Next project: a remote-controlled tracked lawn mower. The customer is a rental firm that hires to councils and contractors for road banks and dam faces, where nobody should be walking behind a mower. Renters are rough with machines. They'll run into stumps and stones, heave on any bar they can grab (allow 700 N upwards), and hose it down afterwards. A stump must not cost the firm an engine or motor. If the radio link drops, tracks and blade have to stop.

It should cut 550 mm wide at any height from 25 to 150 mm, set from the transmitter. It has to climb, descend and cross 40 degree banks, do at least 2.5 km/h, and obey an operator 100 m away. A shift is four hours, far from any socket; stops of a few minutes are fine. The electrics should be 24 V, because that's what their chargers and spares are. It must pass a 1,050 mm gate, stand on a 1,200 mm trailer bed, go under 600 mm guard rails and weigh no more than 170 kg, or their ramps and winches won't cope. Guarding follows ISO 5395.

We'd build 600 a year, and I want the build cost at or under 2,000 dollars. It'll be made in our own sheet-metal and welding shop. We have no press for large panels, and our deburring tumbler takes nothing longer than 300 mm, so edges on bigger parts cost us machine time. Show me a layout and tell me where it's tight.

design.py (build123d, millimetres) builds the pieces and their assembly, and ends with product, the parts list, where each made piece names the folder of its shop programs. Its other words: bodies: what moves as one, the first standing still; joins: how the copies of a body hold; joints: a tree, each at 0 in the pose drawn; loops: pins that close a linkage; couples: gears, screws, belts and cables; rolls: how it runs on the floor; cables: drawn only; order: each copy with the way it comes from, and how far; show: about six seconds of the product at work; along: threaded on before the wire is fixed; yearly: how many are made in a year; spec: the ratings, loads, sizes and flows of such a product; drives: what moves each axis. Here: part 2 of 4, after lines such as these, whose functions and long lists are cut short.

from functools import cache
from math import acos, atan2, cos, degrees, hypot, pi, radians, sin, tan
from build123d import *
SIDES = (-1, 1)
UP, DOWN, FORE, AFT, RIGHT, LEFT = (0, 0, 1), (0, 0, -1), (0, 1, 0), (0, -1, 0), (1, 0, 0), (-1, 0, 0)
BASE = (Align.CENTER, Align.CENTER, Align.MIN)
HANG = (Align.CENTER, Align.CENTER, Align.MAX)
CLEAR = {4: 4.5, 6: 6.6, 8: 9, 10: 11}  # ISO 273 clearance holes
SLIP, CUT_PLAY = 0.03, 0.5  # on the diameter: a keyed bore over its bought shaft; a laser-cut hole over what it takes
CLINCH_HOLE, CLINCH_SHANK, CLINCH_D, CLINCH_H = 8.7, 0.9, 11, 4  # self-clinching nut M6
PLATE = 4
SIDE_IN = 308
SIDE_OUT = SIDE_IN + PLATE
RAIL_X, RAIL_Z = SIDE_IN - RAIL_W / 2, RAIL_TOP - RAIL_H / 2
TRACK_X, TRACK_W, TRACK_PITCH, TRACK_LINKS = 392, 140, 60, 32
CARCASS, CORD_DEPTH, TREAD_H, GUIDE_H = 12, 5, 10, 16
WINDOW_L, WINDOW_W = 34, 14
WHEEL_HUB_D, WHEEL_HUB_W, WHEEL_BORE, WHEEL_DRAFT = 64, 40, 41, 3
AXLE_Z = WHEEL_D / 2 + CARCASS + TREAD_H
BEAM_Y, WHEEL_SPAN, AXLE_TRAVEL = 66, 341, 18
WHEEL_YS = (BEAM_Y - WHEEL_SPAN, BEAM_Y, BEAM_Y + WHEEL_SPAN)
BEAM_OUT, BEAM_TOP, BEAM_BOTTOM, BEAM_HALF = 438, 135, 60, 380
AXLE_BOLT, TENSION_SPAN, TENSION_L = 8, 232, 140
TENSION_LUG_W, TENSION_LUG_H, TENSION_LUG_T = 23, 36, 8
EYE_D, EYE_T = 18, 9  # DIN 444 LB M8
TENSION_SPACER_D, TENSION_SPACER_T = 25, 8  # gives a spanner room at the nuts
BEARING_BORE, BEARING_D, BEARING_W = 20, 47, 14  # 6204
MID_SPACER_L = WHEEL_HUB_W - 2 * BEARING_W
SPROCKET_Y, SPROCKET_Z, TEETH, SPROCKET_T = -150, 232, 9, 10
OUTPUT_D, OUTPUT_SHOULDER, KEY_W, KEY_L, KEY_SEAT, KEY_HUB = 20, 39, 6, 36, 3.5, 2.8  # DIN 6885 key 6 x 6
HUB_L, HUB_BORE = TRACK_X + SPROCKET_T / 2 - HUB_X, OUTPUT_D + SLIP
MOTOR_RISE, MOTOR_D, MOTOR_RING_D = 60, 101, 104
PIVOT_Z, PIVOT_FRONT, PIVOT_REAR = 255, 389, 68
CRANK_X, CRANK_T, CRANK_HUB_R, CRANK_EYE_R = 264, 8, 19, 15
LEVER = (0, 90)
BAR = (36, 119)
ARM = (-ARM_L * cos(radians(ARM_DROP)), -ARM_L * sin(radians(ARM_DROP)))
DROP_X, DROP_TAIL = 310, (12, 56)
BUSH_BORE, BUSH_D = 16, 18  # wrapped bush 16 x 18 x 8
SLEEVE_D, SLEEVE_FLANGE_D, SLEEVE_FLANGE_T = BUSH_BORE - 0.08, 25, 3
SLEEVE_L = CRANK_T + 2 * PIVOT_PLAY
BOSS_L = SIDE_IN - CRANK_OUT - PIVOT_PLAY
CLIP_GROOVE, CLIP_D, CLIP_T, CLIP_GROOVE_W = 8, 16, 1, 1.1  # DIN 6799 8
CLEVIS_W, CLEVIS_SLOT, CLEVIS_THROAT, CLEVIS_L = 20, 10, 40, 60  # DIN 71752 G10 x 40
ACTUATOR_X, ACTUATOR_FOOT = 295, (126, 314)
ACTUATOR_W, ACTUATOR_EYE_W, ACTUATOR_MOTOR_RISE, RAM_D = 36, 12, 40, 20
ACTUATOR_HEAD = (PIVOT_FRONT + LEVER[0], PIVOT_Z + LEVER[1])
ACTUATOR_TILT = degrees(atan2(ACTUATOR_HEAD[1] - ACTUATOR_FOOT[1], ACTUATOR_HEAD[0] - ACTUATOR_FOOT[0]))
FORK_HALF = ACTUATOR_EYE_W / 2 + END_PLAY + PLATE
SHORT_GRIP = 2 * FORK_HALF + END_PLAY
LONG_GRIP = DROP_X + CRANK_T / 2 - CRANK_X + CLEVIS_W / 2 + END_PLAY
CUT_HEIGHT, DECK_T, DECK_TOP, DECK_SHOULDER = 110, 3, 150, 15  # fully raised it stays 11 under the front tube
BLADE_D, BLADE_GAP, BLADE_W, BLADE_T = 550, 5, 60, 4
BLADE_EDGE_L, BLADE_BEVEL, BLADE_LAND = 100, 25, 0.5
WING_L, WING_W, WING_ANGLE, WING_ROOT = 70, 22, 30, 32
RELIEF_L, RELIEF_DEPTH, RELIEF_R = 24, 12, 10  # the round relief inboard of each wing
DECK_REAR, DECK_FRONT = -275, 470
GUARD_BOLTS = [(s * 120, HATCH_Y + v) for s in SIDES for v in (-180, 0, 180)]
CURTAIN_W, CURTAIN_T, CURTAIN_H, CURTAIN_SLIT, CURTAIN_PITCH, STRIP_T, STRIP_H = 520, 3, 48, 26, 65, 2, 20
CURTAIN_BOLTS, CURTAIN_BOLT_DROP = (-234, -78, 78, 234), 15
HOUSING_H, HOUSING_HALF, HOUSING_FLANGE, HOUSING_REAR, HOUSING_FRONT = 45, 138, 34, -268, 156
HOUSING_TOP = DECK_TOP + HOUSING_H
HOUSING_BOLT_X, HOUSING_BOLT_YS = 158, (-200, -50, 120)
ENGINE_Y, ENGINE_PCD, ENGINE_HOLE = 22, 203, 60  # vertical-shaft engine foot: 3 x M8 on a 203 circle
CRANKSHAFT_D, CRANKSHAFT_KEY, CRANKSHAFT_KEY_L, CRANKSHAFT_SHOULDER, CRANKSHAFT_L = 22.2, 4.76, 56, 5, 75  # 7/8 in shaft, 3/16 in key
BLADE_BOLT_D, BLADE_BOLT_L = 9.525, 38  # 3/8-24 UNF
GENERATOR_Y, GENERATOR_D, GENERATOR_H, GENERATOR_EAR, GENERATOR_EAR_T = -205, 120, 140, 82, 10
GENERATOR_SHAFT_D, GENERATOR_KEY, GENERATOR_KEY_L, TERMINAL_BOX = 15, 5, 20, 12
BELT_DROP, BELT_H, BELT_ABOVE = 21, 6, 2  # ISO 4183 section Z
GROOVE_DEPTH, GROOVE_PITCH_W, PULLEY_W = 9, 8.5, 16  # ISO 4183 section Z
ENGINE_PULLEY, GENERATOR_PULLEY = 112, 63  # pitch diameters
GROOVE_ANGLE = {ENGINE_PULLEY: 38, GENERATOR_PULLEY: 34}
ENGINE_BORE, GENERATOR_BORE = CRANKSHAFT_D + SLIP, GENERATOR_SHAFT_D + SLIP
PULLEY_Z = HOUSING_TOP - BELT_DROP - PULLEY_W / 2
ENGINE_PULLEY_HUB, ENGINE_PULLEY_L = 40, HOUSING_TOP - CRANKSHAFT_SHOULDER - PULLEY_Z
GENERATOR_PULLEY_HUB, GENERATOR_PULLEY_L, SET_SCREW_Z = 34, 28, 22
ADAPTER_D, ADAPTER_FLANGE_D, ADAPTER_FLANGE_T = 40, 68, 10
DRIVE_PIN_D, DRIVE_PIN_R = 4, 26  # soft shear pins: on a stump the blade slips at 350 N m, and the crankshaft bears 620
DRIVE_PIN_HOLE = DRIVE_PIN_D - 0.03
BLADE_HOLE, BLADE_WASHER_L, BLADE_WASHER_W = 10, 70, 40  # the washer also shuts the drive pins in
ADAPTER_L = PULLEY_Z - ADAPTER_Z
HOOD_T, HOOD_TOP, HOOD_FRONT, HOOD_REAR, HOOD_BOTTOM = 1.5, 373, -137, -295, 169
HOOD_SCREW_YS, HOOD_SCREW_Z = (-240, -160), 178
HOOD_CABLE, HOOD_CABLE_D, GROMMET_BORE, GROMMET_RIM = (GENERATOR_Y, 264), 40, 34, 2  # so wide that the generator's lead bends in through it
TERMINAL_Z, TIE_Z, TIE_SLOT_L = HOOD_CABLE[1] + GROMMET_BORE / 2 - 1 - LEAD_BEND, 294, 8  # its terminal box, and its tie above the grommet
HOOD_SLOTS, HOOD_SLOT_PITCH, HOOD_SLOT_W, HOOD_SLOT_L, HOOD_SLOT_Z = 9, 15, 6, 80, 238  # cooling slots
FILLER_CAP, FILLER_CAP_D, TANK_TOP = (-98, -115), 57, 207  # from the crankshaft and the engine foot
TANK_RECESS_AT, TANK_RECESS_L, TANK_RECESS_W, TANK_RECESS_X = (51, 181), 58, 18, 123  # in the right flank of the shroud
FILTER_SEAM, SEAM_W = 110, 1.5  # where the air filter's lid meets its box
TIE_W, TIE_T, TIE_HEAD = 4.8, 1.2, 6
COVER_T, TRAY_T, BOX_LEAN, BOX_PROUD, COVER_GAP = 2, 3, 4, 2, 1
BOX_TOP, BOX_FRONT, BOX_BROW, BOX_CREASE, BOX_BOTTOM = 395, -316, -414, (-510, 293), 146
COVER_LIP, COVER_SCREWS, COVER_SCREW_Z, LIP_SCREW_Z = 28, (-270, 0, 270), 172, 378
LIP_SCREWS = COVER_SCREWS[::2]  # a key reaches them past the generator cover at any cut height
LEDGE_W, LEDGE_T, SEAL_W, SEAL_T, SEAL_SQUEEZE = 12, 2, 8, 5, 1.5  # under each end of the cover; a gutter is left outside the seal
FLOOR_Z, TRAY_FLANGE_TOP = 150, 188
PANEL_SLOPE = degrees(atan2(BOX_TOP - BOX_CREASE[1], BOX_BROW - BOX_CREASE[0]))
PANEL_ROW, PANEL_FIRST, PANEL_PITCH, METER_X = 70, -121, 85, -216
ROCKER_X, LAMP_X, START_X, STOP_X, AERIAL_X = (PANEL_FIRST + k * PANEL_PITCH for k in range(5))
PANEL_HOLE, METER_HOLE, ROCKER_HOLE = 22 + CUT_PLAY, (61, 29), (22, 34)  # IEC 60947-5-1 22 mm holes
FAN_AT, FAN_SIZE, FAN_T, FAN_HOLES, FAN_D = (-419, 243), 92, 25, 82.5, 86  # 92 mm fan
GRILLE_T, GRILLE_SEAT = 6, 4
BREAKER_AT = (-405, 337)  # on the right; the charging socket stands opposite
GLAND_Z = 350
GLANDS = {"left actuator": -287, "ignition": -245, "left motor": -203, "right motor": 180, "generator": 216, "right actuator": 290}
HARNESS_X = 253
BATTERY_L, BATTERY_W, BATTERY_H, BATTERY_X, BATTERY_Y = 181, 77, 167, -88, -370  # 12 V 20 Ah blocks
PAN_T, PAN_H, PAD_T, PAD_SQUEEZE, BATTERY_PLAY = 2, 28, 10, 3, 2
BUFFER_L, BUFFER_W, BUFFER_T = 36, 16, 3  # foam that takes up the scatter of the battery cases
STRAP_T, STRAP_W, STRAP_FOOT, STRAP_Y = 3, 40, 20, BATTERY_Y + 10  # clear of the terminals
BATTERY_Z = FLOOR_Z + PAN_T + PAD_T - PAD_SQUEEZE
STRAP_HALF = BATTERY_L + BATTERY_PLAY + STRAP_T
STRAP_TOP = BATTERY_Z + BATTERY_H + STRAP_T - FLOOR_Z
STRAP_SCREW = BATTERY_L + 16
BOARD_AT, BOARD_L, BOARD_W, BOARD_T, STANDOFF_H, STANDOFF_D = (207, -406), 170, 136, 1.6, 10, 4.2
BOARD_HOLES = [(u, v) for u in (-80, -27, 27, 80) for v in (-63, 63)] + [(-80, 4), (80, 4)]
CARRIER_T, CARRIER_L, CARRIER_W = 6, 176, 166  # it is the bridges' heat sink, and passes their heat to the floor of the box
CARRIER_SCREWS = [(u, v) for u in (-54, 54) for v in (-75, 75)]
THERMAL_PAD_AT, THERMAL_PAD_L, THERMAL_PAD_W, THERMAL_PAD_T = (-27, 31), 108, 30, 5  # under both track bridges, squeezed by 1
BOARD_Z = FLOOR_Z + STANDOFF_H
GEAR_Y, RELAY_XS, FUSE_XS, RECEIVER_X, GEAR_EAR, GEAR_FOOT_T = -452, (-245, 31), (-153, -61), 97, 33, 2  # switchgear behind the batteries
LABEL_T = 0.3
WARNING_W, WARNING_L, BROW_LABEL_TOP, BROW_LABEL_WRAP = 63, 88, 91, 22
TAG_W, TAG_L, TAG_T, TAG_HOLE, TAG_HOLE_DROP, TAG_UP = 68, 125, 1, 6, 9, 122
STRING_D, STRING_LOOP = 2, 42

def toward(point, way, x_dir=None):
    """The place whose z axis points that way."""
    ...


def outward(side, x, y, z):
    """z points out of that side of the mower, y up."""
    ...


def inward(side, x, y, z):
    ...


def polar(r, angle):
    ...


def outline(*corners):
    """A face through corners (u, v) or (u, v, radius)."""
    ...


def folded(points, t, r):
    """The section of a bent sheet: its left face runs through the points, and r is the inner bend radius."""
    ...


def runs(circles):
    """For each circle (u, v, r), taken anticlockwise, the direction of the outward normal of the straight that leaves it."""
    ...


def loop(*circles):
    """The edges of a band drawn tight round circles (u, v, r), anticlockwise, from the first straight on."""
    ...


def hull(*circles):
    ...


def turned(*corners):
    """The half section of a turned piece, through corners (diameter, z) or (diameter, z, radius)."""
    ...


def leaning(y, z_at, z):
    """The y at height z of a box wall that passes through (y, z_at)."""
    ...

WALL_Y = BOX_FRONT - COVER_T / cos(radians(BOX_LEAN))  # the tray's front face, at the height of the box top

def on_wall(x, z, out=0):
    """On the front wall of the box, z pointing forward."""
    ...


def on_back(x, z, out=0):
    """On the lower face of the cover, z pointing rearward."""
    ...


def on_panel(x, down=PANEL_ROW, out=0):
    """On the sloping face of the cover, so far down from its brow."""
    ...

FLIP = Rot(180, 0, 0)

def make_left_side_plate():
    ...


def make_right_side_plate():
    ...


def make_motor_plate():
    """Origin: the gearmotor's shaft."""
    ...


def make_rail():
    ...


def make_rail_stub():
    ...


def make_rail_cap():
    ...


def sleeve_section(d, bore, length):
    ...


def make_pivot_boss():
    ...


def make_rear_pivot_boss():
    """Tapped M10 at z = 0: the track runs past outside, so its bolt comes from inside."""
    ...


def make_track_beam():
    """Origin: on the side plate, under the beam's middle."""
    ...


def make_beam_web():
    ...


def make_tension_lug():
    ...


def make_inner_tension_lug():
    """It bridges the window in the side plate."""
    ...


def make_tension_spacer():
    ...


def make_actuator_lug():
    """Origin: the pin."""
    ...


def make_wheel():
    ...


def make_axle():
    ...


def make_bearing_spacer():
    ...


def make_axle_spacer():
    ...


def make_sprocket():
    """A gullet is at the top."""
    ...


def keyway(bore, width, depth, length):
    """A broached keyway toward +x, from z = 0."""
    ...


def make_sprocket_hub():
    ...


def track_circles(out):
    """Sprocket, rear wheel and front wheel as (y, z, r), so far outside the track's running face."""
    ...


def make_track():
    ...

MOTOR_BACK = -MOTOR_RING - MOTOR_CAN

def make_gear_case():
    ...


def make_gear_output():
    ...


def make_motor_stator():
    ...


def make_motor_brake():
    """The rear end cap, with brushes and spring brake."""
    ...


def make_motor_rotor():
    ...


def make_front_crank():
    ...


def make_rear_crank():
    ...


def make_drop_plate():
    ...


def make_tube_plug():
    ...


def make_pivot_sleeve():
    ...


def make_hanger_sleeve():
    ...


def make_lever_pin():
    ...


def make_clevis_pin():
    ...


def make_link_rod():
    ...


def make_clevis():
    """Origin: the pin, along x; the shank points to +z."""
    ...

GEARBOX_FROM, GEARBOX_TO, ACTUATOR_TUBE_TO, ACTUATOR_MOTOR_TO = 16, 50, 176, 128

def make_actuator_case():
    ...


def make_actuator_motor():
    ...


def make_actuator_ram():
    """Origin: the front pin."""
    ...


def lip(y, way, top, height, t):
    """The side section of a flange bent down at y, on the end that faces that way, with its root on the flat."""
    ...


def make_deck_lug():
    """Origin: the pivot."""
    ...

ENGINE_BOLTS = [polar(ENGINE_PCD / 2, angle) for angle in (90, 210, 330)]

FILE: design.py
def make_generator_cover():
    """Origin: on the top face."""
    half, drop = HOUSING_HALF + HOOD_T, HOOD_BOTTOM - HOOD_TOP
    slots = [(HOOD_FRONT + HOOD_REAR + (2 * k + 1 - HOOD_SLOTS) * HOOD_SLOT_PITCH) / 2 for k in range(HOOD_SLOTS)]
    beside_grommet = [y for y in slots if abs(y - HOOD_CABLE[0]) > (HOOD_CABLE_D + HOOD_SLOT_W) / 2]
    with BuildPart() as hood:
        extrude(Plane.XZ.offset(-HOOD_FRONT) * folded([(-half, drop), (-half, 0), (half, 0), (half, drop)], HOOD_T, HOOD_T), HOOD_FRONT - HOOD_REAR - 3 * HOOD_T)
        extrude(lip(HOOD_REAR, -1, 0, -drop, HOOD_T), half - 3 * HOOD_T, both=True)
        with BuildSketch(Plane.YZ):
            with Locations(*[(y, HOOD_SCREW_Z - HOOD_TOP) for y in HOOD_SCREW_YS]):
                Circle(CLEAR[6] / 2)
        extrude(amount=half, both=True, mode=Mode.SUBTRACT)
        for side, ys in zip(SIDES, (slots, beside_grommet)):
            with BuildSketch(Plane.YZ):
                with Locations(*[(y, HOOD_SLOT_Z - HOOD_TOP) for y in ys]):
                    SlotOverall(HOOD_SLOT_L, HOOD_SLOT_W, rotation=90)
            extrude(amount=side * half, mode=Mode.SUBTRACT)
        with BuildSketch(Plane.YZ):
            with Locations((HOOD_CABLE[0], HOOD_CABLE[1] - HOOD_TOP)):
                Circle(HOOD_CABLE_D / 2)
            with Locations((HOOD_CABLE[0], TIE_Z - HOOD_TOP)):
                with GridLocations(HOOD_SLOT_PITCH, 0, 2, 1):
                    RectangleRounded(HOOD_SLOT_W, TIE_SLOT_L, 1)
        extrude(amount=half, mode=Mode.SUBTRACT)
    return hood.part


def make_grommet():
    """Origin: on the sheet's outer face."""
    d, bore, rim = HOOD_CABLE_D, GROMMET_BORE, GROMMET_RIM
    with BuildPart() as grommet:
        revolve(turned((bore, rim), (d + 4, rim, 1), (d + 4, 0), (d, 0), (d, -HOOD_T), (d + 3, -HOOD_T), (d + 1, -HOOD_T - rim), (bore, -HOOD_T - rim)))
    return grommet.part


def make_curtain():
    """Origin: the line of its bolts."""
    with BuildPart() as curtain:
        with BuildSketch():
            with Locations((0, STRIP_H / 2 - CURTAIN_H / 2)):
                RectangleRounded(CURTAIN_W, CURTAIN_H, 3)
            with Locations(*[(x, 0) for x in CURTAIN_BOLTS]):
                Circle(CLEAR[6] / 2, mode=Mode.SUBTRACT)
            with Locations((0, STRIP_H / 2 - CURTAIN_H)):
                with GridLocations(CURTAIN_PITCH, 0, CURTAIN_W // CURTAIN_PITCH - 1, 1):
                    SlotOverall(2 * CURTAIN_SLIT, 4, rotation=90, mode=Mode.SUBTRACT)
        extrude(amount=CURTAIN_T)
    return curtain.part


def make_curtain_strip():
    with BuildPart() as strip:
        with BuildSketch():
            RectangleRounded(CURTAIN_W, STRIP_H, 3)
            with Locations(*[(x, 0) for x in CURTAIN_BOLTS]):
                Circle(CLEAR[6] / 2, mode=Mode.SUBTRACT)
        extrude(amount=STRIP_T)
    return strip.part


WING_TIP = (WING_ROOT + polar(WING_W, WING_ANGLE)[0], polar(WING_W, WING_ANGLE)[1])
BLADE_END, WING_END = (int(((BLADE_D / 2) ** 2 - y ** 2) ** 0.5) + 1 for y in (BLADE_W / 2, WING_TIP[0]))  # edge and wing end on the cutting circle, rounded up so that the full width is cut


def make_blade(ground=True):
    # It turns clockwise seen from above: the end at +x cuts with its edge toward -y and trails its wing
    neck, wing_from = BLADE_W / 2 - RELIEF_DEPTH, WING_END - WING_L
    wing = Plane.YZ.offset(wing_from) * folded([WING_TIP, (WING_ROOT, 0), (neck, 0)], BLADE_T, 2 * BLADE_T)
    run = (BLADE_T - BLADE_LAND) / tan(radians(BLADE_BEVEL))
    bevel = Plane.YZ.offset(BLADE_END - BLADE_EDGE_L) * outline((-BLADE_W / 2, BLADE_LAND), (run - BLADE_W / 2, BLADE_T), (-BLADE_W / 2, BLADE_T))
    half = [(BLADE_END, -BLADE_W / 2), (WING_END, neck), (WING_END, neck + RELIEF_R), (wing_from, neck + RELIEF_R), (wing_from, neck, RELIEF_R),
            (wing_from - RELIEF_L, neck, 2 * RELIEF_L), (wing_from - 3 * RELIEF_L, BLADE_W / 2, 2 * RELIEF_L)]
    with BuildPart() as blade:
        extrude(outline(*half, *[(-c[0], -c[1], *c[2:]) for c in half]), BLADE_T)
        with PolarLocations(0, 2):
            add(Solid.extrude(wing, (WING_L, 0, 0)))
            if ground:
                add(Solid.extrude(bevel, (BLADE_EDGE_L, 0, 0)), mode=Mode.SUBTRACT)
        Hole(BLADE_HOLE / 2, BLADE_T)
        with PolarLocations(DRIVE_PIN_R, 2):
            Hole((DRIVE_PIN_D + CUT_PLAY) / 2, BLADE_T)
    return blade.part


def make_blade_washer():
    with BuildPart() as washer:
        with BuildSketch():
            SlotOverall(BLADE_WASHER_L, BLADE_WASHER_W)
            Circle(BLADE_HOLE / 2, mode=Mode.SUBTRACT)
        extrude(amount=BLADE_T)
    return washer.part


def make_blade_adapter():
    with BuildPart() as adapter:
        revolve(sleeve_section(ADAPTER_D, ENGINE_BORE, ADAPTER_L))
        revolve(sleeve_section(ADAPTER_FLANGE_D, ADAPTER_D - 4, ADAPTER_FLANGE_T))
        add(keyway(ENGINE_BORE, CRANKSHAFT_KEY, CRANKSHAFT_KEY / 2, ADAPTER_L), mode=Mode.SUBTRACT)
        with PolarLocations(DRIVE_PIN_R, 2):
            Cylinder(DRIVE_PIN_HOLE / 2, ADAPTER_FLANGE_T, align=BASE, mode=Mode.SUBTRACT)
    return adapter.part


def groove_width(pitch_d, above_pitch):
    return GROOVE_PITCH_W + 2 * above_pitch * tan(radians(GROOVE_ANGLE[pitch_d] / 2))


def pulley(pitch_d, hub_d, length, bore, key):
    rim, mid = pitch_d + 2 * BELT_ABOVE, PULLEY_W / 2
    top, floor = groove_width(pitch_d, BELT_ABOVE) / 2, groove_width(pitch_d, BELT_ABOVE - GROOVE_DEPTH) / 2
    with BuildPart() as part:
        revolve(sleeve_section(rim, hub_d - 4, PULLEY_W))
        revolve(sleeve_section(hub_d, bore, length))
        revolve(turned((rim, mid - top), (rim, mid + top), (rim - 2 * GROOVE_DEPTH, mid + floor), (rim - 2 * GROOVE_DEPTH, mid - floor)), mode=Mode.SUBTRACT)
        add(keyway(bore, key, key / 2, length), mode=Mode.SUBTRACT)
    return part.part


def make_engine_pulley():
    return pulley(ENGINE_PULLEY, ENGINE_PULLEY_HUB, ENGINE_PULLEY_L, ENGINE_BORE, CRANKSHAFT_KEY)


def make_generator_pulley():
    with BuildPart() as part:
        add(pulley(GENERATOR_PULLEY, GENERATOR_PULLEY_HUB, GENERATOR_PULLEY_L, GENERATOR_BORE, GENERATOR_KEY))
        with Locations(toward((0, 0, SET_SCREW_Z), LEFT)):
            Cylinder(6 / 2, GENERATOR_PULLEY_HUB, align=BASE, mode=Mode.SUBTRACT)
    return part.part


def make_v_belt():
    edges = loop((0, ENGINE_Y, ENGINE_PULLEY / 2), (0, GENERATOR_Y, GENERATOR_PULLEY / 2))
    top, inner = groove_width(ENGINE_PULLEY, BELT_ABOVE) / 2, groove_width(ENGINE_PULLEY, BELT_ABOVE - BELT_H) / 2
    start = Plane(edges[0].position_at(0), x_dir=edges[0].tangent_at(0).cross(Vector(UP)), z_dir=edges[0].tangent_at(0))
    with BuildPart() as belt:
        sweep(start * outline((BELT_ABOVE, -top), (BELT_ABOVE, top), (BELT_ABOVE - BELT_H, inner), (BELT_ABOVE - BELT_H, -inner)), Wire(edges))
    return belt.part


def make_generator_stator():
    r = GENERATOR_D / 2
    with BuildPart() as stator:
        revolve(turned((20.1, 0), (GENERATOR_D, 0), (GENERATOR_D, 32), (GENERATOR_D + 4, 32), (GENERATOR_D + 4, 84), (GENERATOR_D, 84), (GENERATOR_D, GENERATOR_H - 20, 4),
                       (GENERATOR_D - 16, GENERATOR_H, 6), (0, GENERATOR_H), (0, 112), (20.1, 112), (20.1, 90), (84, 90), (84, 26), (20.1, 26)))
        with BuildSketch():
            for s in SIDES:
                add(hull((0, 0, r - 12), (s * GENERATOR_EAR, 0, 13)))
            Circle(r - 20, mode=Mode.SUBTRACT)
            with GridLocations(2 * GENERATOR_EAR, 0, 2, 1):
                Circle(CLEAR[8] / 2, mode=Mode.SUBTRACT)
        extrude(amount=GENERATOR_EAR_T)
        with Locations((0, 0, 102)):
            with PolarLocations(r, 16):
                Box(16, 9, 22, mode=Mode.SUBTRACT)
        with Locations((r, 0, TERMINAL_Z - HOUSING_TOP)):
            Box(2 * TERMINAL_BOX, 40, 28)  # terminal box
    return stator.part


GENERATOR_KEY_Z = PULLEY_Z - HOUSING_TOP + GENERATOR_PULLEY_L / 2


def make_generator_rotor():
    end, shoulder = PULLEY_Z - HOUSING_TOP, PULLEY_Z - HOUSING_TOP + GENERATOR_PULLEY_L
    with BuildPart() as rotor:
        revolve(turned((0, end), (GENERATOR_SHAFT_D - 2, end), (GENERATOR_SHAFT_D, end + 1), (GENERATOR_SHAFT_D, shoulder), (20, shoulder), (20, 27), (82, 27), (82, 89), (20, 89), (20, 111), (0, 111)))
        with BuildSketch(Plane.YZ.offset(GENERATOR_SHAFT_D / 2 - 3)):
            with Locations((0, GENERATOR_KEY_Z)):
                SlotOverall(GENERATOR_KEY_L, GENERATOR_KEY, rotation=90)
        extrude(amount=GENERATOR_KEY, mode=Mode.SUBTRACT)
    return rotor.part


# ---------------------------------------------------------------- engine: origin on the crankshaft at the foot, the cylinder forward

SHROUD_BOTTOM, ENGINE_TOP, CROWN_Y, CROWN_LONG, CROWN_ACROSS, STARTER_COVER_T = 161, 251, 20, 900, 520, 9
SHROUD_PLAN = [(0, -154), (70, -154), (118, -147), (139, -112), (139, -60), (131, 20), (122, 100), (107, 175), (82, 236), (46, 270), (0, 280)]
SHROUD_LEVELS = [(SHROUD_BOTTOM, 4), (176, 0), (194, 1), (203, 5), (TANK_TOP, 14)]  # height, and how far inside the plan
DOME_LEVELS = [(TANK_TOP - 6, 27), (215, 18), (230, 10), (244, -2)]  # height, and how far outside the starter cover
HANDLE_ANGLE, HANDLE_Z, HANDLE_SEAT = -42, 227, 104
HANDLE = toward((0, 0, HANDLE_Z), (*polar(1, HANDLE_ANGLE), 0), UP)


def teardrop(grow):
    return hull((0, 0, 96 + grow), (0, 226, 36 + grow * 0.7))


def crown(lower):
    """What lies under the engine's doubly curved top, so far below it."""
    top, half = CROWN_LONG - lower, 150
    sag = CROWN_ACROSS - (CROWN_ACROSS ** 2 - half ** 2) ** 0.5
    rim = Wire([Edge.make_three_point_arc((-half, 0, top - sag), (0, 0, top), (half, 0, top - sag)), *Wire.make_polygon([(half, 0, top - sag), (half, 0, top - 150), (-half, 0, top - 150), (-half, 0, top - sag)], close=False).edges()])
    return Pos(0, CROWN_Y, ENGINE_TOP - CROWN_LONG) * Rot(15, 0, 0) * Solid.revolve(Face(rim), -40, Axis.X)


def make_engine_shroud():
    """Fan shroud and fuel tank."""
    def level(z, inset):
        half = [(x * (1 - inset / 139), 63 + (y - 63) * (1 - inset / 217), z) for x, y in SHROUD_PLAN]
        return Wire([Edge.make_spline([*half, *[(-x, y, z) for x, y, z in half[-2:0:-1]]], periodic=True)])
    dome = Solid.make_loft([Pos(0, 0, z) * teardrop(grow).outer_wire() for z, grow in DOME_LEVELS]) & crown(STARTER_COVER_T)
    with BuildPart() as shroud:
        add(Solid.make_loft([level(*row) for row in SHROUD_LEVELS]))
        add(dome)
        with Locations((*FILLER_CAP, TANK_TOP - 2)):
            Cone(FILLER_CAP_D / 2 + 5, FILLER_CAP_D / 2 + 24, 45, align=BASE, mode=Mode.SUBTRACT)
        with Locations((*polar(120, HANDLE_ANGLE - 17), TANK_TOP + 2)):
            Cone(24, 36, 45, align=BASE, mode=Mode.SUBTRACT)
        with BuildSketch(Plane.XY.offset(TANK_TOP - 4)):
            with Locations((98, -122)):
                SlotOverall(46, 24, rotation=40)
        extrude(amount=10, taper=20)
        extrude(Pos(0, 0, SHROUD_BOTTOM - 1) * hull((0, 0, 87), (0, 120, 58)), ENGINE_TOP, mode=Mode.SUBTRACT)
        with Locations(HANDLE * Pos(0, 0, HANDLE_SEAT)):
            Cylinder(13, 80, align=BASE, mode=Mode.SUBTRACT)
        with BuildSketch(Plane.YZ.offset(TANK_RECESS_X)):
            with Locations(TANK_RECESS_AT):
                SlotOverall(TANK_RECESS_L, TANK_RECESS_W)
        extrude(amount=20, mode=Mode.SUBTRACT)
    return shroud.part


def make_starter_cover():
    with BuildPart() as cover:
        add(Solid.make_loft([Pos(0, 0, z) * teardrop(grow).outer_wire() for z, grow in ((200, 8), (ENGINE_TOP + 1, -3))], ruled=True) & crown(0))
        add(crown(STARTER_COVER_T), mode=Mode.SUBTRACT)
        for s in SIDES:
            panel = outline((s * 24, -72, 16), (s * 86, -22, 40), (s * 80, 50, 60), (s * 27, 165, 5))
            add(Solid.extrude(Pos(0, 0, 200) * panel, (0, 0, 60)) - crown(2), mode=Mode.SUBTRACT)
        with BuildSketch(Plane.XY.offset(200)):
            for s in SIDES:
                for k in range(5):
                    SlotArc(Edge.make_line((s * (48 + 6.5 * k), -40 + 17 * k), (s * (33 + k), -12 + 30 * k)), 7)
            with Locations((0, -84)):
                Circle(4)
        extrude(amount=60, mode=Mode.SUBTRACT)
    return cover.part


def make_filler_cap():
    with BuildPart() as cap:
        Cylinder(FILLER_CAP_D / 2, 23, align=BASE)
        fillet(cap.edges().group_by(Axis.Z)[-1], 4)
        with Locations((0, 0, 9)):
            with PolarLocations(FILLER_CAP_D / 2 + 5, 8):
                Cylinder(8, 20, align=BASE, mode=Mode.SUBTRACT)
    return cap.part


def make_starter_handle():
    """Along +z from the crankshaft's axis."""
    with BuildPart() as handle:
        revolve(turned((0, HANDLE_SEAT), (22, HANDLE_SEAT), (22, 116), (15, 119), (15, 124), (22, 130, 4), (25, 170, 7), (0, 170)))
    return handle.part


def make_engine_block():
    axis_z = 72
    with BuildPart() as block:
        revolve(turned((25.1, 0), (2 * 116, 0), (2 * 116, 22, 3), (180, 26, 4), (180, 112), (230, 124), (230, SHROUD_BOTTOM), (25.1, SHROUD_BOTTOM)))
        with Locations((0, 160, axis_z)):
            Cylinder(41, 160, rotation=(90, 0, 0))
        with BuildSketch(*[Plane.XZ.offset(-y) for y in range(102, 202, 11)]):
            with Locations((0, axis_z)):
                RectangleRounded(116, 104, 18)  # cooling fins
        extrude(amount=3)
        with BuildSketch(Plane.XZ.offset(-262)):
            with Locations((0, axis_z)):
                RectangleRounded(124, 108, 14)  # cylinder head
        extrude(amount=56)
        extrude(Pos(0, 0, 124) * hull((0, 128, 62), (0, 215, 50)), SHROUD_BOTTOM - 124)  # air duct
        with Locations((0, 232, axis_z + 12)):
            Cylinder(15, 2 * 86, rotation=(0, 90, 0))  # inlet and exhaust stubs
        with Locations((-99, 232, axis_z + 12)):
            Box(26, 44, 44)  # carburettor
        with Locations((-92, 232, axis_z - 32)):
            Cylinder(17, 24, align=BASE)
        with Locations((104, -38, 36)):
            Cylinder(26, 90, align=BASE)  # starter motor
        with Locations((104, 50, 20)):
            Cylinder(10, 112, align=BASE)  # oil filler
        with Locations((-116, -30, 128)):
            Box(24, 50, 28, align=BASE)  # ignition coil
        with Locations((0, 0, 126)):
            Cylinder(86, SHROUD_BOTTOM, align=BASE, mode=Mode.SUBTRACT)  # room of the flywheel
        with Locations(*ENGINE_BOLTS):
            Cylinder(8 / 2, 19, align=BASE, mode=Mode.SUBTRACT)
    return block.part


def make_valve_cover():
    with BuildPart() as cover:
        with BuildSketch():
            RectangleRounded(96, 88, 20)
        extrude(amount=30, taper=10)
        fillet(cover.edges().group_by(Axis.Z)[-1], 6)
    return cover.part


def make_air_filter():
    plan = outline((-203, 150, 12), (-150, 150, 10), (-150, 175, 4), (-112, 190, 6), (-112, 305, 10), (-150, 326, 10), (-196, 326, 22))
    with BuildPart() as box:
        with BuildSketch(Plane.XY.offset(50)):
            add(plan)
        extrude(amount=86)
        fillet(box.edges().group_by(Axis.Z)[-1], 3)
        with BuildSketch(Plane.XY.offset(FILTER_SEAM)):
            add(plan)
            offset(amount=SEAM_W)
            add(Face(plan.outer_wire().offset_2d(-SEAM_W)), mode=Mode.SUBTRACT)
        extrude(amount=SEAM_W, mode=Mode.SUBTRACT)
        with Locations((-160, 205, 136), (-160, 285, 136)):
            Box(16, 26, 8)  # lid catches
    return box.part


def make_muffler():
    with BuildPart() as guard:
        with Locations((121, 228, 102)):
            Box(70, 180, 100)
        fillet(guard.edges(), 16)
        with BuildSketch(Plane.XY.offset(152)):
            with Locations((118, 185), (118, 272)):
                SlotOverall(46, 15, rotation=90)
        extrude(amount=-4, mode=Mode.SUBTRACT)
        with Locations((121, 318, 85)):
            Cylinder(11, 24, rotation=(90, 0, 0))
            Cylinder(9, 24, rotation=(90, 0, 0), mode=Mode.SUBTRACT)
    return guard.part


CRANKSHAFT_KEY_Z = -CRANKSHAFT_SHOULDER - 4 - CRANKSHAFT_KEY_L / 2


def make_crankshaft():
    """With its flywheel."""
    with BuildPart() as shaft:
        revolve(turned((0, 34 - CRANKSHAFT_L), (BLADE_BOLT_D, 34 - CRANKSHAFT_L), (BLADE_BOLT_D, -CRANKSHAFT_L), (CRANKSHAFT_D - 2, -CRANKSHAFT_L), (CRANKSHAFT_D, 1 - CRANKSHAFT_L),
                       (CRANKSHAFT_D, -CRANKSHAFT_SHOULDER), (25, -CRANKSHAFT_SHOULDER), (25, 127), (164, 127), (164, 175), (70, 180), (70, 215), (0, 215)))
        with BuildSketch(Plane.YZ.offset((CRANKSHAFT_D - CRANKSHAFT_KEY) / 2 - 0.2)):
            with Locations((0, CRANKSHAFT_KEY_Z)):
                SlotOverall(CRANKSHAFT_KEY_L, CRANKSHAFT_KEY, rotation=90)
        extrude(amount=CRANKSHAFT_KEY, mode=Mode.SUBTRACT)
    return shaft.part


# ---------------------------------------------------------------- control box

STRAP_SCREWS = [(BATTERY_X + s * STRAP_SCREW, STRAP_Y) for s in SIDES]
CARRIER_FEET = [(BOARD_AT[0] + u, BOARD_AT[1] + v) for u, v in CARRIER_SCREWS]
FLOOR_SCREWS = [(x + s * GEAR_EAR, GEAR_Y) for x in (*RELAY_XS, *FUSE_XS) for s in SIDES]
TRAY_NUTS = [  # z points away from the sheet, on the side of the nut's body
    *[on_back(x, COVER_SCREW_Z, -COVER_T - TRAY_T) * FLIP for x in COVER_SCREWS], *[on_wall(x, LIP_SCREW_Z, -TRAY_T) * FLIP for x in LIP_SCREWS],
    *[toward((x, y, FLOOR_Z - TRAY_T), DOWN) for x, y in (*STRAP_SCREWS, *CARRIER_FEET, *FLOOR_SCREWS)]]
WALL_THREADS = [*[(x, 20) for x in GLANDS.values()], (HARNESS_X, 25)]
DRAIN_D, DRAINS = 8, [(s * 300, -478) for s in SIDES]


def make_box_tray():
    # Front wall, floor and rear flange; it is the frame's rear cross member
    under, wall_top = FLOOR_Z - TRAY_T, BOX_TOP - 2 * COVER_T - 1
    rear = BOX_CREASE[0] + COVER_T / cos(radians(BOX_LEAN))
    points = [(leaning(WALL_Y, BOX_TOP, z), z) for z in (wall_top, under)] + [(leaning(rear, BOX_CREASE[1], z), z) for z in (under, TRAY_FLANGE_TOP)]
    with BuildPart() as tray:
        extrude(Plane.YZ * folded(points, TRAY_T, TRAY_T), SIDE_IN, both=True)
        for x, d in WALL_THREADS:
            with Locations(on_wall(x, GLAND_Z)):
                Hole((d + CUT_PLAY) / 2, 2 * TRAY_T)
        with Locations(*TRAY_NUTS):
            Hole(CLINCH_HOLE / 2, 2 * TRAY_T)
        with Locations(*[(x, y, FLOOR_Z) for x, y in DRAINS]):
            Hole(DRAIN_D / 2, TRAY_T)
    return tray.part


def make_box_cover():
    points = [(leaning(*BOX_CREASE, BOX_BOTTOM), BOX_BOTTOM), BOX_CREASE, (BOX_BROW, BOX_TOP), (BOX_FRONT, BOX_TOP), (leaning(BOX_FRONT, BOX_TOP, BOX_TOP - COVER_LIP), BOX_TOP - COVER_LIP)]
    with BuildPart() as cover:
        extrude(Plane.YZ * folded(points, COVER_T, COVER_T), SIDE_IN - COVER_GAP, both=True)
        with Locations(*[on_wall(x, LIP_SCREW_Z) for x in LIP_SCREWS], *[on_back(x, COVER_SCREW_Z) for x in COVER_SCREWS]):
            Hole(7.5 / 2, 2 * COVER_T)  # wide: five bends lie between the rows
        with BuildSketch(Plane(on_panel(0))):
            with Locations(*[(x, 0) for x in (LAMP_X, START_X, STOP_X, AERIAL_X)]):
                Circle(PANEL_HOLE / 2)
            with Locations((METER_X, 0)):
                Rectangle(*METER_HOLE)
            with Locations((ROCKER_X, 0)):
                Rectangle(*ROCKER_HOLE)
        extrude(amount=-COVER_T, mode=Mode.SUBTRACT)
    return cover.part


LEDGE_DEPTH = COVER_T + SEAL_T - SEAL_SQUEEZE


def under_cover(depth):
    """Corners (y, z) from the tray's rear flange to its front wall, so far under the cover's outer face."""
    start = TRAY_FLANGE_TOP + 1
    wall = leaning(WALL_Y - TRAY_T / cos(radians(BOX_LEAN)), BOX_TOP, BOX_TOP - LEDGE_DEPTH)
    points = [Vector(*p) for p in ((leaning(*BOX_CREASE, start), start), BOX_CREASE, (BOX_BROW, BOX_TOP), (wall, BOX_TOP))]
    ways = [(b - a).normalized() for a, b in zip(points, points[1:])]
    return [tuple(p + Vector(a.Y + b.Y, -a.X - b.X) * (depth / (1 + a.dot(b))))[:2] for p, a, b in zip(points, [ways[0], *ways], [*ways, ways[-1]])]


def make_seal_ledge():
    with BuildPart() as ledge:
        extrude(Plane.YZ * folded(under_cover(LEDGE_DEPTH), LEDGE_T, LEDGE_T), LEDGE_W / 2, both=True)
    return ledge.part


def make_cover_seal():
    with BuildPart() as seal:
        extrude(Plane.YZ * folded(under_cover(LEDGE_DEPTH - SEAL_T), SEAL_T, 2 * LEDGE_T), SEAL_W / 2, both=True)
    return seal.part


def make_battery_pan():
    half = BATTERY_W / 2 + BATTERY_PLAY + PAN_T
    with BuildPart() as pan:
        extrude(Plane.YZ * folded([(half, PAN_H), (half, 0), (-half, 0), (-half, PAN_H)], PAN_T, PAN_T), BATTERY_L - 4, both=True)
    return pan.part


def make_battery_pad():
    with BuildPart() as pad:
        with BuildSketch():
            RectangleRounded(2 * BATTERY_L - 10, BATTERY_W - 4, 4)
        extrude(amount=PAD_T)
    return pad.part


def make_battery_buffer():
    with BuildPart() as buffer:
        with BuildSketch():
            RectangleRounded(BUFFER_L, BUFFER_W, 3)
        extrude(amount=BUFFER_T)
    return buffer.part


def make_battery_strap():
    half = [(STRAP_HALF, STRAP_TOP), (STRAP_HALF, STRAP_T), (STRAP_HALF + STRAP_FOOT, STRAP_T)]
    with BuildPart() as strap:
        extrude(Plane.XZ * folded([*[(-x, z) for x, z in reversed(half)], *half], STRAP_T, STRAP_T), STRAP_W / 2, both=True)
        with GridLocations(2 * STRAP_SCREW, 0, 2, 1):
            Hole(CLEAR[6] / 2, STRAP_T)
    return strap.part


TERMINAL = (76, -28)


def make_battery():
    with BuildPart() as battery:
        with BuildSketch():
            RectangleRounded(BATTERY_L, BATTERY_W, 4)
        extrude(amount=BATTERY_H)
        fillet(battery.edges().group_by(Axis.Z)[-1], 2.5)
        with Locations(*[(s * TERMINAL[0], TERMINAL[1], BATTERY_H) for s in SIDES]):
            Box(30, 24, 24, mode=Mode.SUBTRACT)
            with Locations((0, 0, -12)):
                Cylinder(6, 10, align=BASE)  # M5 terminals
    return battery.part


def make_board_carrier():
    with BuildPart() as plate:
        with BuildSketch():
            RectangleRounded(CARRIER_L, CARRIER_W, 5)
            with Locations(*BOARD_HOLES):
                Circle(STANDOFF_D / 2, mode=Mode.SUBTRACT)
            with Locations(*CARRIER_SCREWS):
                Circle(CLEAR[6] / 2, mode=Mode.SUBTRACT)
        extrude(amount=CARRIER_T)
    return plate.part


def make_thermal_pad():
    with BuildPart() as pad:
        Box(THERMAL_PAD_L, THERMAL_PAD_W, THERMAL_PAD_T, align=BASE)
    return pad.part


def make_controller_board():
    with BuildPart() as board:
        with BuildSketch():
            Rectangle(BOARD_L, BOARD_W)
            with Locations(*BOARD_HOLES):
                Circle(3.2 / 2, mode=Mode.SUBTRACT)
        extrude(amount=BOARD_T)
    return board.part


def eared_foot(width):
    with BuildSketch() as foot:
        SlotCenterToCenter(2 * GEAR_EAR, width)
        with GridLocations(2 * GEAR_EAR, 0, 2, 1):
            Circle(CLEAR[6] / 2, mode=Mode.SUBTRACT)
    return foot.sketch


RELAY_STUD, RELAY_H = 13, 76


def make_solenoid_relay():
    with BuildPart() as relay:
        extrude(eared_foot(20), GEAR_FOOT_T)
        Cylinder(21, 44, align=BASE)
        with BuildSketch(Plane.XY.offset(44)):
            RectangleRounded(46, 46, 8)
        extrude(amount=16)
        with Locations(*[(s * RELAY_STUD, 0, 60) for s in SIDES]):
            Cylinder(3, RELAY_H - 60, align=BASE)  # contact studs
        with Locations(*[(0, s * RELAY_STUD, 60) for s in SIDES]):
            Cylinder(2, 8, align=BASE)  # coil terminals
    return relay.part


def make_fuse_holder():
    with BuildPart() as holder:
        extrude(eared_foot(20), GEAR_FOOT_T)
        with BuildSketch():
            RectangleRounded(48, 26, 4)
        extrude(amount=24)
        with Locations(*[(s * 15, 0, 24) for s in SIDES]):
            Cylinder(2.5, 8, align=BASE)
    return holder.part


def make_receiver():
    with BuildPart() as receiver:
        Box(27, 47, 15, align=BASE)
        fillet(receiver.edges().group_by(Axis.Z)[-1], 2)
    return receiver.part


def make_fan():
    with BuildPart() as fan:
        with BuildSketch():
            RectangleRounded(FAN_SIZE, FAN_SIZE, 5)
            Circle(FAN_D / 2 + 1, mode=Mode.SUBTRACT)
            with GridLocations(FAN_HOLES, FAN_HOLES, 2, 2):
                Circle(CLEAR[4] / 2, mode=Mode.SUBTRACT)
        extrude(amount=FAN_T)
        with Locations((0, 0, 2)):
            Cylinder(17, FAN_T - 2, align=BASE)
        with Locations((0, 0, FAN_T)):
            with PolarLocations(30, 4):
                Box(32, 4, 3, align=HANG)
        with Locations((0, 0, 11)):
            with PolarLocations(28, 7):
                Box(26, 22, 1.5, rotation=(40, 0, 0))
    return fan.part


def make_fan_grille():
    with BuildPart() as grille:
        with BuildSketch():
            RectangleRounded(FAN_SIZE + 2, FAN_SIZE + 2, 4)
            with GridLocations(FAN_HOLES, FAN_HOLES, 2, 2):
                Circle(CLEAR[4] / 2, mode=Mode.SUBTRACT)
            with GridLocations(0, 5, 1, 15):
                Rectangle(72, 3, mode=Mode.SUBTRACT)
        extrude(amount=GRILLE_T)
        with Locations((0, 0, GRILLE_T)):
            Box(74, 74, 4, mode=Mode.SUBTRACT)
            with GridLocations(FAN_HOLES, FAN_HOLES, 2, 2):
                Hole(8 / 2, GRILLE_T - GRILLE_SEAT)
    return grille.part

def panel_fitting(head, depth):
    """A 22 mm fitting: head gives its section above the panel, from the rim to the axis."""
    with BuildPart() as fitting:
        revolve(turned((0, -depth), (18, -depth), (18, -16), (22, -16), (22, 0), *head))
    return fitting.part


def make_push_button():
    return panel_fitting([(25, 0), (25, 1), (21, 3), (18, 3), (18, 5, 1), (0, 5)], 34)


def make_power_lamp():
    return panel_fitting([(30, 0), (30, 4), (27, 4), (27, 13, 8), (0, 13)], 36)


def make_aerial():
    """A flat patch aerial: it looks up and back, toward the operator."""
    return panel_fitting([(25, 0), (25, 4, 2), (0, 4)], 20)


def make_charging_socket():
    return panel_fitting([(25, 0), (25, 4, 2), (0, 4)], 28)


def make_breaker():
    with BuildPart() as breaker:
        add(panel_fitting([(23, 0), (23, 2), (0, 2)], 36))
        with BuildSketch():
            RectangleRounded(40, 26, 5)
        extrude(amount=5)
        Cylinder(8, 13, align=BASE)
    return breaker.part


def snap_body(hole, depth):
    """The side section of a snap-in body with a barb at top and bottom, behind the cover's sheet."""
    side = (hole[1] - CUT_PLAY) / 2
    half = [(side, 0), (side, -COVER_T), (hole[1] / 2 + 0.7, -COVER_T), (side, -COVER_T - 6), (side, -depth)]
    return Plane.YZ * outline(*half, *[(-u, v) for u, v in reversed(half)])


def make_battery_meter():
    with BuildPart() as meter:
        extrude(snap_body(METER_HOLE, 20), (METER_HOLE[0] - CUT_PLAY) / 2, both=True)
        with BuildSketch():
            RectangleRounded(METER_HOLE[0] + 5, METER_HOLE[1] + 5, 3)
        extrude(amount=3)
        with Locations((0, 0, 3)):
            Box(52, 21, 2, mode=Mode.SUBTRACT)
    return meter.part


def make_display():
    with BuildPart() as glass:
        Box(52, 21, 0.6, align=BASE)
    return glass.part


def make_main_switch():
    with BuildPart() as switch:
        extrude(snap_body(ROCKER_HOLE, 26), (ROCKER_HOLE[0] - CUT_PLAY) / 2, both=True)
        with BuildSketch():
            RectangleRounded(ROCKER_HOLE[0] + 4, ROCKER_HOLE[1] + 8, 2)
        extrude(amount=3)
    return switch.part


def make_rocker():
    with BuildPart() as rocker:
        extrude(Plane.YZ * outline((-13, 0), (13, 0), (13, 1.5), (0, 2.5), (-12, 7, 1)), 8, both=True)
    return rocker.part


def gland(d, bore):
    with BuildPart() as part:
        revolve(turned((bore, -10), (d, -10), (d, 0), (d - 1, 0), (d - 1, 22), (d + 2, 22), (d + 2, 24, 1), (bore + 4, 30), (bore, 30)))
        with BuildSketch(Plane.XY, Plane.XY.offset(8)):
            RegularPolygon(d / 2 + 2, 6, major_radius=False)
            Circle(d / 2 - 1, mode=Mode.SUBTRACT)
        extrude(amount=5)
    return part.part


def cable_tie(*circles):
    """Drawn tight round circles (u, v, r); its head stands on the last one, toward +x."""
    u, v, r = circles[-1]
    with BuildPart() as tie:
        with BuildSketch():
            add(hull(*[(*c[:2], c[2] + TIE_T) for c in circles]))
            with Locations((u + r, v)):
                Rectangle(TIE_HEAD, TIE_HEAD, align=(Align.MIN, Align.CENTER))
            add(hull(*circles), mode=Mode.SUBTRACT)
        extrude(amount=TIE_W / 2, both=True)
    return tie.part


def ring_nut(d):
    with BuildPart() as nut:
        with BuildSketch():
            RegularPolygon(d / 2 + 2.5, 6, major_radius=False)
            Circle(d / 2, mode=Mode.SUBTRACT)
        extrude(amount=4)
    return nut.part


def label(w, h):
    with BuildPart() as film:
        with BuildSketch():
            RectangleRounded(w, h, 2)
        extrude(amount=LABEL_T)
    return film.part


def make_instruction_label():
    return label(253, 82)


def make_function_label():
    return label(42, 22)


def make_caution_label():
    return label(86, 76)


def make_warning_label():
    return label(WARNING_W, WARNING_L)


def make_brow_label():
    """Origin: the brow of the box cover, over which it is smoothed down."""
    with BuildPart() as film:
        extrude(Plane.YZ * folded([(BROW_LABEL_TOP, 0), (0, 0), polar(-BROW_LABEL_WRAP, PANEL_SLOPE)], LABEL_T, 2 * COVER_T), WARNING_W / 2, both=True)
        corners = film.edges().filter_by(lambda e: abs(e.length - LABEL_T) < 1e-3).sort_by(Axis.Y)
        fillet([*corners[:2], *corners[-2:]], 2)
    return film.part


def make_hang_tag():
    """Origin: its hole."""
    with BuildPart() as tag:
        with BuildSketch():
            with Locations((0, TAG_HOLE_DROP - TAG_L / 2)):
                RectangleRounded(TAG_W, TAG_L, 5)
            Circle(TAG_HOLE / 2, mode=Mode.SUBTRACT)
        extrude(amount=TAG_T)
    return tag.part


def make_tag_string():
    """Origin: the tag's hole. It is tied round a bar of the track."""
    near, under, over = (TAG_HOLE - STRING_D) / 2, -TREAD_H - CARCASS - STRING_D / 2, 8
    path = (Plane.YZ * outline((near, under, 3), (STRING_LOOP, under, 3), (STRING_LOOP, over, 12), (near, over, 5))).outer_wire()
    with BuildPart() as string:
        with BuildSketch(Plane(path.position_at(0), z_dir=path.tangent_at(0))):
            Circle(STRING_D / 2)
        sweep(path=path)
    return string.part


# ---------------------------------------------------------------- standard parts

HEXAGON = {4: 7, 6: 10, 8: 13, 10: 16, BLADE_BOLT_D: 14.3}  # across flats
HEAD_H = {6: 4, 8: 5.3, 10: 6.4, BLADE_BOLT_D: 6}
NUT_H = {4: 3.2, 6: 5.2, 8: 6.8, 10: 8.4}
LOCK_NUT_H = {4: 5, 6: 7, 8: 9.2, 10: 11.4}


def hexagon(d, height):
    """A hexagon with its corners chamfered, standing on z = 0."""
    flats = HEXAGON[d]
    with BuildPart() as head:
        with BuildSketch():
            RegularPolygon(flats / 2, 6, major_radius=False)
        extrude(amount=height)
        revolve(turned((0, 0), (flats * 1.2, 0), (flats * 1.2, height - flats * 0.08), (flats * 0.96, height), (0, height)), mode=Mode.INTERSECT)
    return head.part


def shank(d, length):
    return [(0, -length), (d - 1, -length), (d, 0.5 - length), (d, 0)]


@cache
def hex_bolt(d, length):
    with BuildPart() as bolt:
        add(hexagon(d, HEAD_H[d]))
        revolve(turned(*shank(d, length), (0, 0)))
    return bolt.part


@cache
def round_screw(d, length, head_d, head_h, head_r, key):
    with BuildPart() as screw:
        revolve(turned(*shank(d, length), (head_d, 0), (head_d, head_h, head_r), (0, head_h)))
        with BuildSketch(Plane.XY.offset(head_h)):
            RegularPolygon(key / 2, 6, major_radius=False)
        extrude(amount=-head_h / 2, mode=Mode.SUBTRACT)
    return screw.part


def make_cup_bolt():
    """ISO 8678 M8 x 30, with a short square neck."""
    with BuildPart() as bolt:
        revolve(turned(*shank(8, 30), (18, 0), (18, 4.8, 4.5), (0, 4.8)))
        Box(8.4, 8.4, 3, align=HANG)
    return bolt.part


def cap_screw(d, length):
    return round_screw(d, length, HEXAGON[d], d, 0.6, d - 2)


def button_screw(d, length):
    return round_screw(d, length, {3: 5.7, 4: 7.6, 6: 10.5}[d], 0.55 * d, 0.45 * d, {3: 2, 4: 2.5, 6: 4}[d])


@cache
def nut(d, height):
    with BuildPart() as part:
        add(hexagon(d, height))
        Hole(d / 2, height)
    return part.part


@cache
def lock_nut(d):
    with BuildPart() as part:
        add(hexagon(d, NUT_H[d]))
        Cylinder(HEXAGON[d] * 0.45, LOCK_NUT_H[d], align=BASE)
        Hole(d / 2, LOCK_NUT_H[d])
    return part.part


@cache
def ring(bore, d, height):
    with BuildPart() as part:
        Cylinder(d / 2, height, align=BASE)
        if bore:
            Hole(bore / 2, height)
    return part.part


def make_clinch_nut():
    with BuildPart() as part:
        revolve(turned((6, -CLINCH_SHANK), (CLINCH_HOLE, -CLINCH_SHANK), (CLINCH_HOLE, 0), (CLINCH_D, 0), (CLINCH_D, CLINCH_H), (6, CLINCH_H)))
    return part.part


def make_bearing_outer_ring():
    """With its balls and both seals."""
    with BuildPart() as outer:
        revolve(turned((29.2, 0.5), (39, 0.5), (39, 0), (BEARING_D, 0, 1), (BEARING_D, BEARING_W, 1), (39, BEARING_W), (39, BEARING_W - 0.5), (29.2, BEARING_W - 0.5)))
    return outer.part


def make_bearing_inner_ring():
    with BuildPart() as inner:
        revolve(turned((BEARING_BORE, 0, 1), (29, 0), (29, BEARING_W), (BEARING_BORE, BEARING_W, 1)))
    return inner.part


def make_set_screw():
    with BuildPart() as screw:
        revolve(turned(*shank(6, 10), (0, 0)))
        with BuildSketch():
            RegularPolygon(3 / 2, 6, major_radius=False)
        extrude(amount=-3, mode=Mode.SUBTRACT)
    return screw.part


def make_e_clip():
    with BuildPart() as clip:
        with BuildSketch():
            Circle(CLIP_D / 2)
            Circle(CLIP_GROOVE / 2, mode=Mode.SUBTRACT)
            Rectangle(CLIP_D, CLIP_GROOVE - 1.2, align=(Align.MIN, Align.CENTER), mode=Mode.SUBTRACT)
        extrude(amount=CLIP_T)
    return clip.part


def make_eye_bolt():
    """Origin: the eye, along z; the shank points to +x."""
    with BuildPart() as bolt:
        Cylinder(EYE_D / 2, EYE_T)
        Cylinder(AXLE_BOLT / 2, TENSION_L, rotation=(0, 90, 0), align=BASE)
        Hole((AXLE_BOLT + 0.1) / 2, EYE_T)
    return bolt.part


def parallel_key(width, length):
    """Origin: the middle of its underside; it lies along z and stands toward +x."""
    with BuildPart() as key:
        with BuildSketch(Plane.YZ):
            SlotOverall(length, width, rotation=90)
        extrude(amount=width)
    return key.part


# ---------------------------------------------------------------- places

WHEELS = [outward(s, TRACK_X, y, AXLE_Z) for s in SIDES for y in WHEEL_YS]
BEARING_SEATS = [wheel * Pos(0, 0, z) for wheel in WHEELS for z in (-WHEEL_HUB_W / 2, MID_SPACER_L / 2)]
AXLE_FACES = [(s * x, s * way) for s in SIDES for x, way in ((BEAM_OUT, 1), (SIDE_IN, -1))]  # x of the face, and the way it looks
TENSIONERS = [(x, way, end, TENSION_SPACER_T * (abs(x) == BEAM_OUT)) for x, way in AXLE_FACES for end in (-1, 1)]  # last: the spacer under the eye
EYES = [toward((x + way * spacer, BEAM_Y + end * WHEEL_SPAN, AXLE_Z), (way, 0, 0), (0, -end, 0)) for x, way, end, spacer in TENSIONERS]
LUGS = [toward((x, BEAM_Y + end * TENSION_SPAN - TENSION_LUG_T / 2, AXLE_Z), FORE, (0, 0, way)) for x, way, end, _ in TENSIONERS]
OUTER, INNER = ([k for k, tensioner in enumerate(TENSIONERS) if bool(tensioner[3]) == outer] for outer in (True, False))
MID_AXLES = [toward((x, BEAM_Y, AXLE_Z), (way, 0, 0)) for x, way in AXLE_FACES]
DRIVES = [outward(s, SIDE_OUT, SPROCKET_Y, SPROCKET_Z) for s in SIDES]
MOTORS = [drive * Pos(0, MOTOR_RISE, MOTOR_BACK) for drive in DRIVES]
HUB_ENDS = [drive * Pos(0, 0, OUTPUT_SHOULDER + HUB_L) for drive in DRIVES]

PIVOTS = [(s, y, PIVOT_Z) for s in SIDES for y in (PIVOT_FRONT, PIVOT_REAR)]
HANGERS = [(s, y + ARM[0], z + ARM[1]) for s, y, z in PIVOTS]
BOSSES = [inward(s, SIDE_IN, y, z) for s, y, z in PIVOTS]
SLEEVE_ENDS = [place * Pos(0, 0, BOSS_L + SLEEVE_L + SLEEVE_FLANGE_T) for place in BOSSES]
LEVER_Z, BAR_AT = PIVOT_Z + LEVER[1], (PIVOT_FRONT + BAR[0], PIVOT_Z + BAR[1])
CLEVISES = [toward((s * CRANK_X, y + LEVER[0], LEVER_Z), AFT if y == PIVOT_FRONT else FORE) for s, y, _ in PIVOTS]
ACTUATORS = [Pos(s * ACTUATOR_X, *ACTUATOR_FOOT) * Rot(ACTUATOR_TILT, 0, 0) for s in SIDES]
LEVER_PINS = [outward(s, DROP_X + CRANK_T / 2, *ACTUATOR_HEAD) for s in SIDES]
CLEVIS_PINS = [*[outward(s, CRANK_X + CLEVIS_W / 2, PIVOT_REAR + LEVER[0], LEVER_Z) for s in SIDES], *[outward(s, ACTUATOR_X + FORK_HALF, *ACTUATOR_FOOT) for s in SIDES]]
CLIPS = [p * Pos(0, 0, -grip - (CLIP_GROOVE_W + CLIP_T) / 2) * Rot(0, 0, -90) for pins, grip in ((LEVER_PINS, LONG_GRIP), (CLEVIS_PINS, SHORT_GRIP)) for p in pins]

ENGINE = Pos(0, ENGINE_Y, HOUSING_TOP)
GENERATOR = Pos(0, GENERATOR_Y, HOUSING_TOP)
BLADE = Pos(0, ENGINE_Y, CUT_HEIGHT)
CURTAIN = toward((0, DECK_FRONT, DECK_TOP - CURTAIN_BOLT_DROP), FORE, LEFT)
HOUSING_BOLTS = [Pos(s * HOUSING_BOLT_X, y, DECK_TOP) for s in SIDES for y in HOUSING_BOLT_YS]
HOOD_NUTS = [inward(s, HOUSING_HALF - PLATE, y, HOOD_SCREW_Z) for s in SIDES for y in HOOD_SCREW_YS]
GUARD_NUTS = [Pos(x, y, DECK_TOP) for x, y in GUARD_BOLTS]
GENERATOR_EARS = [GENERATOR * Pos(s * GENERATOR_EAR, 0, GENERATOR_EAR_T) for s in SIDES]
ENGINE_FEET = [ENGINE * Pos(x, y, -PLATE) * FLIP for x, y in ENGINE_BOLTS]
THIN_LEAD, GENERATOR_LEAD, STARTER_LEAD = 6, 10, 14
LEAD_ARCH_Z = 390  # both leads to the left actuator arch so high, which gives them slack as it tilts over the lift
GENERATOR_RUN_Z = 298  # in the box the generator's lead runs under the backs of the panel's buttons
LEAD_TIE = ACTUATORS[0] * toward((0, GEARBOX_TO + TIE_W, ACTUATOR_MOTOR_RISE), FORE, UP)  # holds the ignition lead on the left actuator, clear of crank and rod
HARNESS_TIE = Pos(HOUSING_HALF + HOOD_T / 2, (HOOD_FRONT + HOOD_REAR + (HOOD_SLOTS - 2) * HOOD_SLOT_PITCH) / 2, HOOD_SLOT_Z + HOOD_SLOT_L / 3)  # takes the starter cable's pull off its terminal
GENERATOR_TIE = Pos(HOUSING_HALF + HOOD_T / 2, HOOD_CABLE[0], TIE_Z)  # holds the generator's lead upright on the grommet's rim, so that it flexes in an arch clear of the track motor
LEAD_OFF, HARNESS_OFF, GENERATOR_OFF = (ACTUATOR_W + THIN_LEAD) / 2, (HOOD_T + STARTER_LEAD) / 2, (HOOD_T + GENERATOR_LEAD) / 2 + GROMMET_RIM
TIE_BAR = (0, 0, hypot(HOOD_SLOT_PITCH - HOOD_SLOT_W, HOOD_T) / 2)  # the sheet between two slots

GRILLES = [outward(s, SIDE_OUT, *FAN_AT) for s in SIDES]
FAN_CORNERS = [Pos(u * FAN_HOLES / 2, v * FAN_HOLES / 2, 0) for u in SIDES for v in SIDES]
CHARGING_SOCKET, BREAKER = (outward(s, SIDE_OUT, *BREAKER_AT) for s in SIDES)
BATTERIES = [Pos(BATTERY_X + s * BATTERY_L / 2, BATTERY_Y, BATTERY_Z) for s in SIDES]
BUFFERS = [*[battery * toward((0, s * (BATTERY_W / 2 + BATTERY_PLAY), 1 + BUFFER_W / 2), (0, -s, 0)) for s in SIDES for battery in BATTERIES],
           *[Pos(BATTERY_X, STRAP_Y, BATTERY_Z) * inward(s, BATTERY_L + BATTERY_PLAY, 0, BATTERY_H - 2 * BUFFER_W) for s in SIDES]]
BOARD = Pos(*BOARD_AT, BOARD_Z)
RELAYS = [Pos(x, GEAR_Y, FLOOR_Z) for x in RELAY_XS]
FUSES = [Pos(x, GEAR_Y, FLOOR_Z) for x in FUSE_XS]
RECEIVER = Pos(RECEIVER_X, GEAR_Y, FLOOR_Z)
REAR_RUN = polar(1, runs(track_circles(0))[0])
TAG = toward((-TRACK_X, WHEEL_YS[0], AXLE_Z), (0, *REAR_RUN)) * Pos((WINDOW_W - STRING_D) / 2, TAG_UP, AXLE_Z)

if __name__ == "__main__":
    rail, stub, cap, boss, beam, web = make_rail(), make_rail_stub(), make_rail_cap(), make_pivot_boss(), make_track_beam(), make_beam_web()
    tension_lug, actuator_lug, eye_bolt, wheel, axle = make_tension_lug(), make_actuator_lug(), make_eye_bolt(), make_wheel(), make_axle()
    bearing_spacer, axle_spacer, track, sprocket, hub = make_bearing_spacer(), make_axle_spacer(), make_track(), make_sprocket(), make_sprocket_hub()
    gear_case, gear_output, stator, brake, rotor = make_gear_case(), make_gear_output(), make_motor_stator(), make_motor_brake(), make_motor_rotor()
    front_crank, rear_crank, drop_plate, plug, sleeve = make_front_crank(), make_rear_crank(), make_drop_plate(), make_tube_plug(), make_pivot_sleeve()
    lever_pin, clevis_pin, clip, rod, clevis = make_lever_pin(), make_clevis_pin(), make_e_clip(), make_link_rod(), make_clevis()
    actuator_case, actuator_motor, ram, deck_lug = make_actuator_case(), make_actuator_motor(), make_actuator_ram(), make_deck_lug()
    fuse_holder, cup_bolt, battery, relay, grille, button = make_fuse_holder(), make_cup_bolt(), make_battery(), make_solenoid_relay(), make_fan_grille(), make_push_button()
    function_label, brow_label, drive_key = make_function_label(), make_brow_label(), parallel_key(KEY_W, KEY_L)
    small_gland, gland_nut, panel_nut = gland(20, 10.5), ring_nut(20), ring_nut(22)
    outer_ring, inner_ring = make_bearing_outer_ring(), make_bearing_inner_ring()
    motor_plate, tension_spacer, hanger_sleeve, clinch_nut = make_motor_plate(), make_tension_spacer(), make_hanger_sleeve(), make_clinch_nut()
    bush, buffer = ring(BUSH_BORE, BUSH_D, CRANK_T), make_battery_buffer()
    rear_boss, inner_lug, ledge, seal = make_rear_pivot_boss(), make_inner_tension_lug(), make_seal_ledge(), make_cover_seal()
    assembly = Compound(children=[
        Pos(-SIDE_OUT, 0, 0) * make_left_side_plate(),  # Left side plate-1
        Pos(SIDE_IN, 0, 0) * make_right_side_plate(),  # Right side plate-1
        *[Pos(s * RAIL_X, 0, RAIL_Z) * rail for s in SIDES],  # Rail
        *[Pos(s * RAIL_X, 0, RAIL_Z) * stub for s in SIDES],  # Rail stub
